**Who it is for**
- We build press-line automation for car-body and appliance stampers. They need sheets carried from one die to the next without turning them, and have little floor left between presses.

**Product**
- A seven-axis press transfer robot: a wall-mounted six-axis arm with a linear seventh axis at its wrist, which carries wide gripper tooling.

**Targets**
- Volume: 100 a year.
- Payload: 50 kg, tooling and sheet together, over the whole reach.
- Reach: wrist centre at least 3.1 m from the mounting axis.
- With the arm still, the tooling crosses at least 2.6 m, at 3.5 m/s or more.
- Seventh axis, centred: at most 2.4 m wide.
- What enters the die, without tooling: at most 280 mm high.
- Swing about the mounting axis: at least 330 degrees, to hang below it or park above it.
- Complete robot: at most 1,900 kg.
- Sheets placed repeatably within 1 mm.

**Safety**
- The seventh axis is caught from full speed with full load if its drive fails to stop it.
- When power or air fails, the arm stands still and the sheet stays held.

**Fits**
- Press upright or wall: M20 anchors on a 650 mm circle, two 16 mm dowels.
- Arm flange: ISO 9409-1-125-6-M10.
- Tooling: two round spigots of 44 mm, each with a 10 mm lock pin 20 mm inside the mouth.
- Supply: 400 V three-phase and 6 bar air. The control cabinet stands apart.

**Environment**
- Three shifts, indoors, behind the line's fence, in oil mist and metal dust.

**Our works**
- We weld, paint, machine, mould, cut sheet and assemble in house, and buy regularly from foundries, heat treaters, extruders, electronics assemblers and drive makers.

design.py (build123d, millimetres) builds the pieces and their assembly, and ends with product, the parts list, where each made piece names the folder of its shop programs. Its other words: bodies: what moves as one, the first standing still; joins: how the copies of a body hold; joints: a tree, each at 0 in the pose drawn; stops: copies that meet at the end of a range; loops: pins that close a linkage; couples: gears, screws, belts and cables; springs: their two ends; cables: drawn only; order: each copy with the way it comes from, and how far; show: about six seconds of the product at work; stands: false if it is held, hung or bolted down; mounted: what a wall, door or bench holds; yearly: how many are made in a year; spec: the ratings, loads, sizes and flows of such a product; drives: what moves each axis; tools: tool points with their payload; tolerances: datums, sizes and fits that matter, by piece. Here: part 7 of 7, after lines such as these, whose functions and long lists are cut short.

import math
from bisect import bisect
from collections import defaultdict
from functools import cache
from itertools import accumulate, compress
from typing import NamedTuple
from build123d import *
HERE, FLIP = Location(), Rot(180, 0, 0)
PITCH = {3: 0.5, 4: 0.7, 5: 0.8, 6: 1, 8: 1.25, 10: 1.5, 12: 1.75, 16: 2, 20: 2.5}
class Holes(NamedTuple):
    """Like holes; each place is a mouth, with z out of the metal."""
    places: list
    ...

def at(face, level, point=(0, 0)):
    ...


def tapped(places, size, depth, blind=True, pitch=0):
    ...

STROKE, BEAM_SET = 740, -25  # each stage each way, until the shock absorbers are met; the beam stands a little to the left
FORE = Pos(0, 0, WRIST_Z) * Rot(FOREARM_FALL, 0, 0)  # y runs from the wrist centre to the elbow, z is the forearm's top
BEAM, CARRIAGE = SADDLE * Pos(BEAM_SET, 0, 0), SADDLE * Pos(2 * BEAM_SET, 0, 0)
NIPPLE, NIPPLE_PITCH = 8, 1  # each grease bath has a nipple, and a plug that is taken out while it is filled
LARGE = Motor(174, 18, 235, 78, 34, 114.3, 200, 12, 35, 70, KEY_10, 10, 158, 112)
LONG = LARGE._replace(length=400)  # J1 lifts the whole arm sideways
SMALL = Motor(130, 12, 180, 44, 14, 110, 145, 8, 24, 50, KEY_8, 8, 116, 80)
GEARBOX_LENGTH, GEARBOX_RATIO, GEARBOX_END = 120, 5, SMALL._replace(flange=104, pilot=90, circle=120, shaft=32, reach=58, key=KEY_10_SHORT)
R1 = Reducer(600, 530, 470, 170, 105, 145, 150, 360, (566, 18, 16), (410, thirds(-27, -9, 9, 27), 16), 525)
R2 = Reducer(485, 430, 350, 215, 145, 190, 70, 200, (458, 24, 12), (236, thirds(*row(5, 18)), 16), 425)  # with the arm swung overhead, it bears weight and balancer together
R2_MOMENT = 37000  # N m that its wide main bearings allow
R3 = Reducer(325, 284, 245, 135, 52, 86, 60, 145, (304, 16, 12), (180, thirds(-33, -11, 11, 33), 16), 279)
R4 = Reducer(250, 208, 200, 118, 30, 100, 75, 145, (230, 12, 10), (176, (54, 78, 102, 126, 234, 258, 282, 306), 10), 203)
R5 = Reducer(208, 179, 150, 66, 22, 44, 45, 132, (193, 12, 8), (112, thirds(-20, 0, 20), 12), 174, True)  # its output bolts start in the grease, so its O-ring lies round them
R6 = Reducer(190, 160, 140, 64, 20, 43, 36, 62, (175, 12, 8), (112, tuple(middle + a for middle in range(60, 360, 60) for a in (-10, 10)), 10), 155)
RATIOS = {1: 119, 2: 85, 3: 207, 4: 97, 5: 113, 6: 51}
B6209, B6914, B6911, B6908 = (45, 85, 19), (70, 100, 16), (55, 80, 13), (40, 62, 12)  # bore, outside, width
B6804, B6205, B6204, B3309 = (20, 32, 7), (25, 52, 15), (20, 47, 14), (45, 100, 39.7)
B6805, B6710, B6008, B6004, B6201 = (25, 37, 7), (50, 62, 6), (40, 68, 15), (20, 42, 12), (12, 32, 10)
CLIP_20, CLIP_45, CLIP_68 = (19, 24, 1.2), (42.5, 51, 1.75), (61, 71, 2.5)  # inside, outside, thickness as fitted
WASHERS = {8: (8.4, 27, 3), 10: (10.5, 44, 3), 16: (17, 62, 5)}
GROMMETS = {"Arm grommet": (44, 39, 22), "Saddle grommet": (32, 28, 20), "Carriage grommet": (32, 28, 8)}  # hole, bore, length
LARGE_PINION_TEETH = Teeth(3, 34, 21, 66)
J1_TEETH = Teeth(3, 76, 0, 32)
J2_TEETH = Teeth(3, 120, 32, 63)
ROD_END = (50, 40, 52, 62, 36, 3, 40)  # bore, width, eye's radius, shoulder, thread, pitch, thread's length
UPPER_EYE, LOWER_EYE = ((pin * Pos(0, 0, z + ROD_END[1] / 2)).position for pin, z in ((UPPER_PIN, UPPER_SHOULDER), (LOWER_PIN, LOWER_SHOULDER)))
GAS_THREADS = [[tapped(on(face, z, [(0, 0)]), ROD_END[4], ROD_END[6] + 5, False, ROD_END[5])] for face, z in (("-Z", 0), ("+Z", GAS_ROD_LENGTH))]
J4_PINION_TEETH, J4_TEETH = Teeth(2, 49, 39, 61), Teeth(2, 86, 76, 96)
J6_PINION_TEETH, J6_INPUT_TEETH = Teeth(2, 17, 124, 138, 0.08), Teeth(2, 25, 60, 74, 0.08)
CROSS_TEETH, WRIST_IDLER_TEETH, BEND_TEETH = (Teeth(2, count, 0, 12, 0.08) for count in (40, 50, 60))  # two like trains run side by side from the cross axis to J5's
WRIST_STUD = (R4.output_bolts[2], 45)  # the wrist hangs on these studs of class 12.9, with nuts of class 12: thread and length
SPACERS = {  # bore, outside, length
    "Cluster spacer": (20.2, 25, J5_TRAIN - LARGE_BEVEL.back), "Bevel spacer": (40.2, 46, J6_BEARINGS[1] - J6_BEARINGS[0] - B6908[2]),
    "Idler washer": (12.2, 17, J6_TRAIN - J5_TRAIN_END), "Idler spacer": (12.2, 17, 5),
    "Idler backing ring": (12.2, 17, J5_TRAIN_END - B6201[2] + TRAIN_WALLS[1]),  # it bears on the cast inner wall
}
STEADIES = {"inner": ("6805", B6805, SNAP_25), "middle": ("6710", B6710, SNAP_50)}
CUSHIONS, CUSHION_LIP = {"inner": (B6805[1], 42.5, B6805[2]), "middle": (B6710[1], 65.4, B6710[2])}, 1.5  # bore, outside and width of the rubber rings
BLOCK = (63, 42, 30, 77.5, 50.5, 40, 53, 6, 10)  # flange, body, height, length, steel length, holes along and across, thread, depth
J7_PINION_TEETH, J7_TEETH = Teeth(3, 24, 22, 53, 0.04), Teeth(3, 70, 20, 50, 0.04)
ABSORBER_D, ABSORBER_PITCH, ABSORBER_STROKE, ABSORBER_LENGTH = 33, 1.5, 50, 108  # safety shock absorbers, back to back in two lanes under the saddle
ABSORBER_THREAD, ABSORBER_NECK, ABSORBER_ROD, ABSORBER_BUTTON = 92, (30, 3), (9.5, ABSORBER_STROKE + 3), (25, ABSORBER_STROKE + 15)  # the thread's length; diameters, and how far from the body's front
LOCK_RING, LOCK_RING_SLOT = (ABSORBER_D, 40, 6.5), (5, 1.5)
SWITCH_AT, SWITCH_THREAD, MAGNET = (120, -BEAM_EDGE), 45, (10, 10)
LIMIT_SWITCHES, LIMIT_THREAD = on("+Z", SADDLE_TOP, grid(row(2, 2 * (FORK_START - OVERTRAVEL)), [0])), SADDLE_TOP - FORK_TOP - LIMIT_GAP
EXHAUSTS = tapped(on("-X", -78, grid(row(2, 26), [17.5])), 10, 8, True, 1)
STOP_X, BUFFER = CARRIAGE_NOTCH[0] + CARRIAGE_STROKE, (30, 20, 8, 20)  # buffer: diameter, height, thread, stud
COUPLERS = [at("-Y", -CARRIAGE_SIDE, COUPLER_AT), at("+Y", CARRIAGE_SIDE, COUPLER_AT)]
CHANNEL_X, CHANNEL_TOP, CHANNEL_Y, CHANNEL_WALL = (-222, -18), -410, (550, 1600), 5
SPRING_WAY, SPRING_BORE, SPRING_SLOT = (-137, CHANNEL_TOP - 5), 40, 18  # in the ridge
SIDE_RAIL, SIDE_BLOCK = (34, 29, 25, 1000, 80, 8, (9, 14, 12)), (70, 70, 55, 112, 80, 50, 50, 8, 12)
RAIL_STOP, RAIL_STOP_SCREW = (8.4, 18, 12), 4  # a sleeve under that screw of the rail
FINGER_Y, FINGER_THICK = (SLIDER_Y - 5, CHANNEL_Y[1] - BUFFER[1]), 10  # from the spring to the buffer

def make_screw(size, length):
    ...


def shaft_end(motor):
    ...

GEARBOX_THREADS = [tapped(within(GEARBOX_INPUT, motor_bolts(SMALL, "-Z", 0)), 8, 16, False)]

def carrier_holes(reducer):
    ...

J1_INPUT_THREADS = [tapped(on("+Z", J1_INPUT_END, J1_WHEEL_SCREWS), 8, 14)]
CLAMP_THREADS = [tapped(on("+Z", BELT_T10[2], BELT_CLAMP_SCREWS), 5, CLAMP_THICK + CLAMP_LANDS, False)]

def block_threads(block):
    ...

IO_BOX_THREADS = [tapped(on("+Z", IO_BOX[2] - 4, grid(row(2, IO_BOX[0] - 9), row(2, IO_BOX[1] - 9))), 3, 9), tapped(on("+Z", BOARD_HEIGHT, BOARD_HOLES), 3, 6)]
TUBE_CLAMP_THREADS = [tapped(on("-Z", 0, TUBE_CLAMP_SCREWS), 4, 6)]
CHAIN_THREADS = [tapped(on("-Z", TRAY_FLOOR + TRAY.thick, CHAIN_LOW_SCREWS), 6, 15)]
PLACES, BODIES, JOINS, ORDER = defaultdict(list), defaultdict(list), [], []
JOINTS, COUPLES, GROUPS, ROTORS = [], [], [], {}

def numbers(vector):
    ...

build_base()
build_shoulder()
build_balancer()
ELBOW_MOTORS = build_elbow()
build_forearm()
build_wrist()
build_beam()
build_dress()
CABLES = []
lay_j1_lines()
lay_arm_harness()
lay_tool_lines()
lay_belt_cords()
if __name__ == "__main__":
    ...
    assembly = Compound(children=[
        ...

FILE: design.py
        *[place * make_screw(10, 40) for place in PLACES["Screw M10x40"]],  # Screw M10x40
        *[place * make_screw(10, 90) for place in PLACES["Screw M10x90"]],  # Screw M10x90
        *[place * make_screw(12, 25) for place in PLACES["Screw M12x25"]],  # Screw M12x25
        *[place * make_screw(12, 30) for place in PLACES["Screw M12x30"]],  # Screw M12x30
        *[place * make_screw(12, 35) for place in PLACES["Screw M12x35"]],  # Screw M12x35
        *[place * make_screw(12, 45) for place in PLACES["Screw M12x45"]],  # Screw M12x45
        *[place * make_screw(12, 55) for place in PLACES["Screw M12x55"]],  # Screw M12x55
        *[place * make_screw(12, 65) for place in PLACES["Screw M12x65"]],  # Screw M12x65
        *[place * make_screw(12, 70) for place in PLACES["Screw M12x70"]],  # Screw M12x70
        *[place * make_screw(16, 30) for place in PLACES["Screw M16x30"]],  # Screw M16x30
        *[place * make_screw(16, 50) for place in PLACES["Screw M16x50"]],  # Screw M16x50
        *[place * make_screw(16, 65) for place in PLACES["Screw M16x65"]],  # Screw M16x65
        *[place * make_screw(16, 70) for place in PLACES["Screw M16x70"]],  # Screw M16x70
    ])

YELLOW, BLACK, GREY, SLATE, MAROON = "#f2c200 paint", "#1c1c1e paint", "#85878b paint", "#5a5d68 paint", "#3b2428 paint"
S235, C45, GEAR_STEEL, ALLOY_STEEL, DUCTILE = "mild steel S235", "steel C45", "case-hardening steel 16MnCr5", "alloy steel 42CrMo4", "ductile iron"
S355 = "structural steel S355"
A356, BAR_ALLOY, SHEET_ALLOY, SECTION_ALLOY = "aluminium A356", "aluminium 6061-T6", "aluminium 5052-H32", "aluminium 6063-T6"
MADE = {  # by material and finish
    ("cast iron", YELLOW): ["Base", "Gear cover"],
    (DUCTILE, YELLOW): ["Turret", "Upper arm", "Elbow housing", "Wrist housing"],
    (DUCTILE, BLACK): ["Tilting body"],
    (A356, YELLOW): ["Forearm", "End cover", "Wrist dome"],
    (A356, MAROON): ["Adapter"],
    (A356, BLACK): ["Stand"],
    (GEAR_STEEL, "steel"): ["J1 wheel", "J2 wheel", "J4 wheel", "J7 wheel", "Large pinion", "J4 pinion", "J7 pinion", "J5 bevel pinion", "J6 bevel pinion",
                            "Cluster gear", "Cross bevel", "Cross pinion", "Wrist idler", "J5 wheel", "Bend wheel", "J6 bevel gear"],
    (ALLOY_STEEL, "steel"): ["J2 shaft", "Belt hub", "Motor coupling", "Crank pin", "Axle", "Outer shaft", "Middle shaft", "Inner shaft",
                             "Outer sleeve", "Middle sleeve", "Inner sleeve", "Cross shaft", "Bend shaft"],
    (ALLOY_STEEL, YELLOW): ["Anchor pin"],
    (C45, "blackened steel"): ["Tool flange"],
    (C45, "steel"): ["Rack"],
    (C45, "nickel"): ["Tool coupling"],
    (S235, "steel"): ["Cable tube", "Mesh shim", "Spring finger"],
    (S235, YELLOW): ["Pulley fork", "Cable bracket", "Slider mast"],
    (S355, YELLOW): ["Crank plate", "Channel bracket", "Striker"],
    (S235, BLACK): ["Connector plate", "Stop", "End plate", "Motor plate"],
    (S355, BLACK): ["Absorber holder"],
    (S235, GREY): ["Slider", "Guide tube"],
    (SHEET_ALLOY, SLATE): ["Wrist guard", "Neck guard"],
    ("spring steel", "blackened steel"): ["Slider spring"],
    (BAR_ALLOY, YELLOW): ["Bearing cap", "Gear plate", "Belt box", "Cross cap", "Bevel cap", "Saddle", "Channel end"],
    (BAR_ALLOY, GREY): ["Elbow cap", "Collar half", "Hose arm", "Pinion cap"],
    (BAR_ALLOY, BLACK): ["Drive case", "Drive lid", "Carriage tie", "Manifold"],
    (BAR_ALLOY, "aluminium"): ["Belt block", "J2 bath cover", "J4 bath cover"],
    (SHEET_ALLOY, YELLOW): ["Skirt", "Carriage", "Tray", "Chain arm"],
    (SHEET_ALLOY, BLACK): ["Valve bracket"],
    (SECTION_ALLOY, YELLOW): ["Beam", "Channel"],
    ("acetal (POM)", "white plastic"): ["Hose roller"],
    ("FR4", "green"): ["Valve board"],
}


def threads(tables, male=False):
    return [{"male": male, "d": holes.d, "pitch": holes.pitch, "from": numbers(place.position), "to": numbers((place * Pos(0, 0, -holes.depth)).position)}
            for holes in tables if holes.pitch for place in holes.places]


def stud(d, pitch, length, place=HERE):
    return threads([Holes([place], d, length, pitch)], True)


def bought(name, grams=None, material="steel", finish=None, **more):
    return {"bought": name, "material": material, "finish": finish or material, **({"grams": grams} if grams else {}), **{key: value for key, value in more.items() if value}}


PIECES = {name: {"folder": name.lower().replace(" ", "_"), "material": material, "finish": finish} for (material, finish), names in MADE.items() for name in names}
PIECES |= {name: {"bought": name.replace("Screw", "ISO4762").replace("Set screw", "ISO4026"), "finish": "blackened steel"} for name in PLACES if "crew M" in name}
PIECES |= {name: {"bought": name.replace("O-ring", "ORING")} for name in PLACES if name.startswith("O-ring")}
PIECES |= {name: {"bought": name.replace("Dowel", "ISO2338")} for name in PLACES if name.startswith("Dowel")}
PIECES |= {name: bought(name.replace("Key", "parallel key DIN 6885 A")) for name in PLACES if name.startswith("Key")}
PIECES |= {name: bought(name.replace("Shaft seal", "rotary shaft seal NBR"), None, "rubber NBR", "black rubber") for name in PLACES if name.startswith("Shaft seal")}
PIECES |= {f"Washer M{size}": bought("shaft end washer {} x {} x {}".format(*sizes)) for size, sizes in WASHERS.items()}
PIECES |= {f"Circlip {d}": bought(f"circlip DIN {norm} {d} x {sizes[2]}", None, "spring steel", "blackened steel", flexible=True)
           for d, norm, sizes in ((20, 471, CLIP_20), (45, 471, CLIP_45), (68, 472, CLIP_68))}
for tube, (number, (bore, _, width), clip) in STEADIES.items():
    PIECES[f"Tolerance ring {bore}"] = bought(f"tolerance ring {clip[0]} x {bore} x {width}, corrugated spring strip", bore / 80, "spring steel", "steel", flexible=True)
    PIECES[f"Snap ring {bore}"] = bought(f"flat wire snap ring for a {bore} shaft, {clip[2]} thick", None, "spring steel", "blackened steel", flexible=True)
    PIECES[f"Cushion ring {number}"] = bought("rubber seating ring NBR, {} x {} x {}".format(*CUSHIONS[tube]), None, "rubber NBR", "black rubber")
for number, sizes, grams in (("6209", B6209, 410), ("6914", B6914, 340), ("6911", B6911, 190), ("6908", B6908, 110), ("6804", B6804, 18), ("6205", B6205, 130), ("6204", B6204, 106), ("3309", B3309, 1400),
                             ("6805", B6805, 22), ("6710", B6710, 36), ("6008", B6008, 190), ("6004", B6004, 69), ("6201", B6201, 37)):
    kind = "open" if number in ("6908", "6008", "6204", "6004", "6201") else "2RS"
    PIECES |= {f"Bearing {number} {side} ring": bought("ball bearing {} {}, {} x {} x {}".format(number, kind, *sizes), grams * share) for side, share in (("inner", 0.3), ("outer", 0.7))}
MOTOR_RPM, MOTOR_TORQUES = 4000, {LONG: (70, 210), LARGE: (38, 130), SMALL: (16, 35)}  # N m: at a stand, and peak
for size, motor, kilowatts, brake, grams in (("Long", LONG, 11, 150, 54000), ("Large", LARGE, 6, 90, 31000), ("Small", SMALL, 3, 24, 13000)):
    name = "AC servo motor 400 V {} kW {} rpm, {} N m, {} N m peak, with 24 V brake of {} N m, absolute encoder and thermal protector".format(kilowatts, MOTOR_RPM, *MOTOR_TORQUES[motor], brake)
    PIECES |= {
        f"{size} motor case": bought(name, 0.28 * grams, "aluminium", BLACK),
        f"{size} motor stator": bought(name, 0.34 * grams, "copper"),
        f"{size} motor rotor": bought(name, 0.24 * grams, threads=threads(shaft_end(motor))),
        f"{size} motor brake": bought(name, 0.11 * grams, finish="blackened steel"),
        f"{size} motor encoder": bought(name, 0.02 * grams, "PA6", "#c01f35 plastic"),
        f"{size} motor plug": bought(name, 0.01 * grams, "PA6", "#26262a plastic"),
    }
REDUCER_TORQUES = {1: (15000, 27500), 2: (12200, 22000), 3: (6800, 12250), 4: (1740, 3100), 5: (1670, 3000), 6: (1090, 1960)}  # N m: lasting at 5 rpm, and while speeding up
for number, reducer, grams, input_threads in ((1, R1, 205000, J1_INPUT_THREADS), (2, R2, 177000, []), (3, R3, 57000, []), (4, R4, 20000, []),
                                              (5, R5, 12000, []), (6, R6, 8000, [])):
    name = "two-stage cycloidal reducer {}:1, {} N m at 5 rpm, {} N m peak, {} across, with lip seal and main bearings".format(RATIOS[number], *REDUCER_TORQUES[number], reducer.flange)
    name += f" for a tilting moment of {R2_MOMENT} N m" * (reducer is R2)
    PIECES |= {
        f"J{number} reducer case": bought(name, 0.26 * grams, finish=BLACK),
        f"J{number} reducer carrier": bought(name, 0.69 * grams, threads=threads(carrier_holes(reducer))),
        f"J{number} reducer input": bought(name, 0.05 * grams, threads=threads(input_threads)),
    }
GEARBOX, ROD_END_NAME, IDLER = f"planetary gearbox {GEARBOX_RATIO}:1, frame 100, 32 shaft, 250 N m, 3 arcmin", "roller bearing rod end 50, M36x3", "idler pulley T10, 20 teeth, on sealed bearings"
GUIDE_20, GUIDE_35 = "profile rail guide 20 with flanged blocks, 17.8 kN", "profile rail guide 35 with block, 49.5 kN"
GAS_SPRING, CHAIN = "nitrogen gas tension spring, bore 80, rod 50, stroke 214, 42 to 50 kN, M36x3 ends", "energy chain 130 x 50, pitch 60, with end brackets"
VALVE_UNIT, VALVE_BOX = "valve island with six 5/2 solenoid valves 24 V 1 W, 6 mm sockets", "die-cast box 96 x 84 x 56 with lid and three glands, IP65"
SPLIT_CLAMP = "split clamp block for three 25 mm cables, with rubber liners"
PIECES |= {
    "Gearbox case": bought(GEARBOX, 4200, "aluminium", "#a4a7aa paint", threads=threads(GEARBOX_THREADS)),
    "Gearbox output": bought(GEARBOX, 2200),
    "Gearbox input": bought(GEARBOX, 600),
    "Rod end": bought(ROD_END_NAME, 2100, threads=stud(ROD_END[4], ROD_END[5], ROD_END[6], at("-Z", ROD_END[3]))),
    "Rod end ring": bought(ROD_END_NAME, 560),
    "Gas spring cylinder": bought(GAS_SPRING, 17000, finish=BLACK, threads=threads(GAS_THREADS[0])), "Gas spring rod": bought(GAS_SPRING, 5000, finish="chrome", threads=threads(GAS_THREADS[1])),
    **{name: bought("ground steel spacer {} x {} x {}".format(*sizes)) for name, sizes in SPACERS.items()},
    "Lubricator": bought("single-point lubricator, 60 cm3 of grease, M10x1", 130, "PA6", "#26262a plastic", threads=stud(10, 1, 10)),
    "Magnet": {"bought": "MAGNET 10x10"}, "Small magnet": {"bought": "MAGNET 6x3"},
    "Shim ring": bought("shim rings DIN 988 37 x 47, a pack of 0.5", 2.6),
    "Nut M6": {"bought": "ISO4032 M6"}, "Nut M10": {"bought": "ISO4032 M10", "finish": "blackened steel"}, "Nut M20x1.5": {"bought": "ISO4035 M20x1.5"},
    "Stud M10x45": bought("stud bolt DIN 976-1 B M{}x{}, class 12.9".format(*WRIST_STUD), finish="blackened steel", threads=stud(WRIST_STUD[0], PITCH[WRIST_STUD[0]], WRIST_STUD[1])),
    "Lock washer": bought("spring lock washer M6, DIN 127 B, 6.1 x 11.8 x 1.6", 0.9, finish="zinc steel"),
    "Screw plug": bought("taper screw plug DIN906 M8x1, steel, hexagon socket 4", 2.5, finish="zinc steel", threads=stud(NIPPLE, NIPPLE_PITCH, 8)),
    **{name: bought(f"sleeve grommet for a {hole} hole, bore {bore}, {length} long", None, "rubber NBR", "black rubber") for name, (hole, bore, length) in GROMMETS.items()},
    "Grease nipple": bought("grease nipple M8x1, DIN 71412 A", 4, finish="zinc steel", threads=stud(NIPPLE, NIPPLE_PITCH, 5.5)),
    "Hub pulley": bought("timing pulley HTD 8M, 36 teeth, 20 mm belt, one flange, rebored 55 with an 8 keyway", 670),
    "Motor pulley": bought("timing pulley HTD 8M, 36 teeth, 20 mm belt, one flange, bore 24 with keyway", 1250),
    "Rear belt": bought("timing belt HTD 576-8M-20, carbon cords", 64, "rubber", "black rubber", flexible=True),
    "Carriage belt": bought("open-ended timing belt 32 T10, 4340 long, steel cords", 640, "rubber", "#8d9094 rubber", flexible=True),
    "Idler wheel": bought(IDLER, 160, "aluminium"),
    "Idler sleeve": bought(IDLER, 400),
    "Belt clamp": bought("belt clamp plate T10, 32 mm belt", 170, "aluminium", threads=threads(CLAMP_THREADS)),
    "Top rail": bought(GUIDE_20, 4400), "Low rail": bought(GUIDE_20, 4400),
    "Rail block": bought(GUIDE_20, 400, finish="blackened steel", threads=threads(block_threads(BLOCK))),
    "Side rail": bought(GUIDE_35, 6300), "Side block": bought(GUIDE_35, 1450, threads=threads(block_threads(SIDE_BLOCK))),
    "Buffer": bought("rubber buffer 30 x 20, M8 x 20 stud", 35, "rubber", "black rubber", threads=stud(BUFFER[2], PITCH[8], BUFFER[3])),
    "Shock absorber": bought("safety shock absorber M33x1.5 with built-in stop, stroke 50, 620 J in an emergency stop", 600, finish="blackened steel",
                             threads=stud(ABSORBER_D, ABSORBER_PITCH, ABSORBER_THREAD, Pos(0, 0, -ABSORBER_NECK[1]))),

    "Lock ring": bought("slotted lock ring M33x1.5, 40 x 6.5", 20, finish="blackened steel", threads=threads([tapped([at("+Z", LOCK_RING[2])], ABSORBER_D, LOCK_RING[2], False, ABSORBER_PITCH)])),
    "Rail stop": bought("steel spacer {} x {} x {}".format(*RAIL_STOP), 19, finish="zinc steel"),
    "Tube clamp": bought("clamp block for three 6 mm tubes, with M4 inserts", 14, "PA6", "black plastic", threads=threads(TUBE_CLAMP_THREADS)),
    "Deck plug": bought("flat cap, 46 across, that snaps into a 30 hole", 7, "PA6", "black plastic"),
    "Tray spacer": bought("aluminium spacer 6.6 x 12 x 30", 7, "aluminium"),
    "Energy chain": bought(CHAIN, 750, "PA6", "#3c3e42 plastic", threads=threads(CHAIN_THREADS)), "Chain bend": bought(CHAIN, 2530, "PA6", "#3c3e42 plastic"),
    "Harness clamp": bought("hose clamp for a 44 mm bundle", 190, "PP", "black plastic"), "Hose clamp": bought("hose clamp for 60 mm conduit", 170, "PP", "black plastic"),
    "Hose guide": bought("bell-mouthed guide for 60 mm conduit, that clamps a 70 mm tube", 270, "PA6", "#6f7276 plastic"),
    "Guide bell": bought("push-on bell mouth for a 70 mm tube", 45, "PA6", "black plastic"),
    "Cable bell": bought("snap-in bell mouth for an 84 mm bore", 45, "PA6", "#85878b plastic"),
    "Cable clamp": bought(SPLIT_CLAMP, 230, "PA6", "black plastic"), "Cable clamp cap": bought(SPLIT_CLAMP, 45, "PA6", "black plastic"),
    "Base connector": bought("keyed flange socket, shell 36, 600 V 125 A", 260, "aluminium"),
    "Battery box": bought("battery box with four 1.5 V C cells, 1 A fuse and gland", 420, "ABS", "black plastic"),
    "Junction box": bought("junction box with terminals 600 V 125 A, earth bar, six strain-relief glands and four keyed plugs, IP65", 2600, "PA6", "black plastic"),
    "Elbow box": bought("junction box with terminals 600 V 73 A, earth bar, ten glands and eight keyed plugs, IP65", 2600, "PA6", "black plastic"),
    "Bulkhead union": bought("push-in bulkhead union M20x1.5, 12 mm tube, 10 bar", 60, "brass", "nickel", threads=stud(20, 1.5, 18)),
    "Earth terminal": bought("insulated ring lug for a 6 stud and a 6 mm2 earth lead", 2, "copper", "#e0c020 plastic"),
    "Push-in fitting": bought("push-in fitting M12x1.5, 12 mm tube, 10 bar", 22, "brass", "nickel", threads=stud(12, 1.5, 8)),
    "Small push-in fitting": bought("push-in fitting M12x1.5, 6 mm tube, 10 bar", 18, "brass", "nickel", threads=stud(12, 1.5, 8)),
    "Valve base": bought(VALVE_UNIT, 700, "aluminium", "#55575b paint", threads=threads([EXHAUSTS])), "Solenoid valve": bought(VALVE_UNIT, 110, "PA6", "#2a2a2d plastic"),
    "Throttle": bought("plug-in throttle for 6 mm tube, 10 bar", 20, "brass", "nickel"), "Port plug": bought("blanking plug for a 6 mm push-in socket", 1, "PA6", "#d9d9d4 plastic"),
    "Silencer": bought("sintered exhaust silencer M10x1", 12, "brass", threads=stud(10, 1, 6)),
    "Shut-off valve": bought("lockable hand valve 3/2, M12x1.5 to 12 mm tube, 10 bar", 240, "aluminium", "#3a3c30 paint", threads=stud(12, 1.5, 8)),
    "Sensor distributor": bought("passive sensor distributor 24 V with four M12 plugs, IP67", 130, "PA6", "#3d3a2c plastic"),
    "Pressure switch": bought("pressure switch 24 V, -1 to 10 bar, 6 mm socket", 45, "PA6", "#d9d9d4 plastic", threads=stud(12, 1, 9)),
    "Regulator": bought("filter regulator 10 bar with gauge, hand drain, and 12 mm push-in inlet and outlet", 470, "aluminium", "#5b5246 paint"),
    "Ejector": bought("multi-stage vacuum ejector 6 bar with non-return valve, silencer, and sockets for supply, blow-off and gauge", 380, "PA6", "#23244f plastic"),
    **{name: bought("magnetic proximity switch M12x1, 24 V", 40, "brass", "#b0203a plastic", threads=stud(12, 1, SWITCH_THREAD)) for name in ("Reference switch", "Take-up switch")},
    "Overtravel switch": bought("fail-safe inductive proximity switch M12x1 with lock nut, 24 V, range 4, two normally closed outputs", 35, "brass", "nickel", threads=stud(12, 1, LIMIT_THREAD)),
    "Valve box": bought(VALVE_BOX, 290, "aluminium", "#4a4c50 paint", threads=threads(IO_BOX_THREADS)), "Valve box lid": bought(VALVE_BOX, 85, "aluminium", "#4a4c50 paint"),
}


def rating(number, motor, stage=1):
    """Rated and peak torque, and speed: what the motor gives through its gearing at 85 %, as far as the reducer bears it."""
    ratio = RATIOS[number] * stage
    return (*[min(int(0.85 * ratio * torque / 10) * 10, most) for torque, most in zip(MOTOR_TORQUES[motor], REDUCER_TORQUES[number])], int(6 * MOTOR_RPM / ratio))


RATINGS = {
    "J1": rating(1, LONG, J1_TEETH.count / LARGE_PINION_TEETH.count), "J2": rating(2, LARGE, J2_TEETH.count / LARGE_PINION_TEETH.count), "J3": rating(3, LARGE),
    "J4": rating(4, SMALL, J4_TEETH.count / J4_PINION_TEETH.count), "J5": rating(5, SMALL, BEND_TEETH.count / CROSS_TEETH.count),
    "J6": rating(6, SMALL, BEND_TEETH.count / CROSS_TEETH.count * J6_INPUT_TEETH.count / J6_PINION_TEETH.count),
    "J7": (*[round(920 * GEARBOX_RATIO * torque / J7_PINION_TEETH.radius) for torque in MOTOR_TORQUES[SMALL]], 2000),  # newtons at 92 %, and mm a second
}
TAKE_UP_ENDS = [numbers((FORE * at("+Y", y, SPRING_WAY)).position) for y in (CHANNEL_Y[0], FINGER_Y[0])]
STOPS = {  # at the low end of each slide, and at its high end
    "J7": (["Shock absorber-1", "Striker-1"], ["Shock absorber-2", "Striker-2"]),
    "carriage": (["Carriage-1", "Buffer-2"], ["Carriage-1", "Buffer-1"]),
    "take-up": (["Spring finger-1", "Buffer-4"], ["Side block-1", "Rail stop-1"]),
}

OVER_MIDDLE = (0, -14, 14.5, 0, -0.5, 0, -BEAM_SET)
OVER_LEFT, IN_LEFT_DIE = (-26, -7.5, 8.5, -34.5, 4.5, -23.5, -700), (-23.5, 4, -4.5, -31, 5, -20.5, -700)
OVER_RIGHT, IN_RIGHT_DIE = (25, -1, 1, 33, 5, 22.5, 750), (23, 15.5, -20.5, 28.5, 8.5, 17.5, 750)

product = {
    "name": "Seven-axis press transfer robot",
    "yearly": 100,
    "pieces": PIECES,
    "bodies": dict(BODIES),
    "joins": JOINS,
    # Each range is the arm's own. The controller also keeps the elbow's motors off J1's motor as J2 rises, the channel off the turret near the end of J3,
    # and J7's motor off the channel beyond 25 degrees of J5
    "joints": JOINTS,
    "stops": [{"joint": joint["name"], "at": end, "between": pair} for joint in JOINTS for end, pair in zip(joint.get("range", ()), STOPS.get(joint["name"], ()))],
    "loops": [{"between": ["balancer can", "upper arm"], "at": numbers(LOWER_EYE), "axis": [1, 0, 0]}],
    "couples": COUPLES,
    "springs": [{"copy": "Slider spring-1", "from": ["elbow", TAKE_UP_ENDS[0]], "to": ["slider", TAKE_UP_ENDS[1]]}],
    # J1 holds the arm level at working reach for good; fully stretched and level, in passing or on its brake. J2's rating leaves out the balancer's 4,000 N m,
    # which helps it with the arm under J1's axis and loads it with the arm overhead; there it too holds in passing or on its brake.
    # J6's motor turns with J5 as well as with J4
    "drives": [{"joint": axis, "by": ROTORS[axis], "rated": rated, "peak": peak, "speed": speed, "brake": True, **({"with": "J4"} if axis in ("J5", "J6") else {})}
               for axis, (rated, peak, speed) in RATINGS.items()],
    "tools": [{"on": "Tool coupling-1", "at": numbers((CARRIAGE * COUPLERS[0] * Pos(0, 0, 50)).position), "payload_kg": 50}],
    # Rails, all from the controller's cabinet through the base's two keyed sockets and two 25 mm torsion-rated robot cables to the turret's junction box:
    #   400 V three-phase from its seven servo amplifiers, each with its own fuses: 36 A, 110 A peak, for J1; 20 A, 70 A peak, for J2 and J3; 9 A, 20 A peak, for each of J4 to J7
    #   earth from the power socket to the stud on the base's plate, and with each motor lead to that motor's link
    #   24 V 8 A for the brakes, from its brake outputs; 24 V 2 A for valves and switches; 5 V 2 A for the encoders, backed by the base's 6 V battery
    #   air at 6 bar, from the base's bulkhead union to the regulator and manifold, which feeds the valve island twice and the first pressure switch
    # J1, J2: amplifiers 1 and 2, brake outputs 1 and 2, by the 15 mm leads from the turret's box; encoder inputs 1 and 2 by the 8 mm leads.
    # J3 to J7: amplifiers and brake outputs 3 to 7, by the 20 mm lead through the upper arm to the elbow's box, and a 15 or 12 mm lead each from there;
    #   encoder inputs 3 to 7 by the 13 mm lead and a 7 mm lead each. The 12 mm hose beside them carries the air. J7's leads go on through chain and sleeve.
    # Six valves: outputs 1 to 6, by the 13 mm lead and the blue 8 mm lead to the valve board, and the 9 mm lead on to the valve island.
    #   Valves 3 and 5 run the ejectors from their normally open ports, so that the sheet stays held without power; 4 and 6 blow it off, and 1 and 2 are spare for the tooling.
    # Reference switch and three pressure switches (supply, and each side's vacuum): inputs 1 to 4, by a three-core 4 mm lead each to the distributor,
    #   and its 6 mm lead to the same board, which also feeds them.
    # Take-up switch: input 5, by its 4 mm lead to the elbow's box, and the 13 mm lead.
    # Overtravel switches of J7: both channels of the stop chain, which latches; each by its own 4 mm lead through sleeve and chain to the elbow's box, and the 13 mm lead.
    # The stop buttons are on cabinet, pendant and fence: they open both line contactors and the brake rail, and the brakes' springs close. There is no fan.
    # Rack, rails and belts run open: the robot works behind the press line's fence.
    "cables": CABLES,
    "order": ORDER,
    "show": [{"move": dict(zip(RATINGS, pose)), "seconds": seconds} for pose, seconds in (
        (OVER_MIDDLE, 0.7), (OVER_LEFT, 1.0), (IN_LEFT_DIE, 0.5), (OVER_LEFT, 0.5), (OVER_MIDDLE, 0.8), (OVER_RIGHT, 0.8), (IN_RIGHT_DIE, 0.6), ([0] * 7, 1.2))],
    # Their dowel holes are reamed through both at assembly.
    "tolerances": {"together": [["Turret", "Gear cover"], ["Upper arm", "Crank plate"], ["Elbow housing", "Gear plate"], ["Gear plate", "Belt box"],
                                ["Drive case", "Drive lid"], ["Saddle", "Drive case"]]},
    "stands": False,
    "mounted": ["Base-1"],
    "spec": {"grams": 1690000, "volts": 400},
}
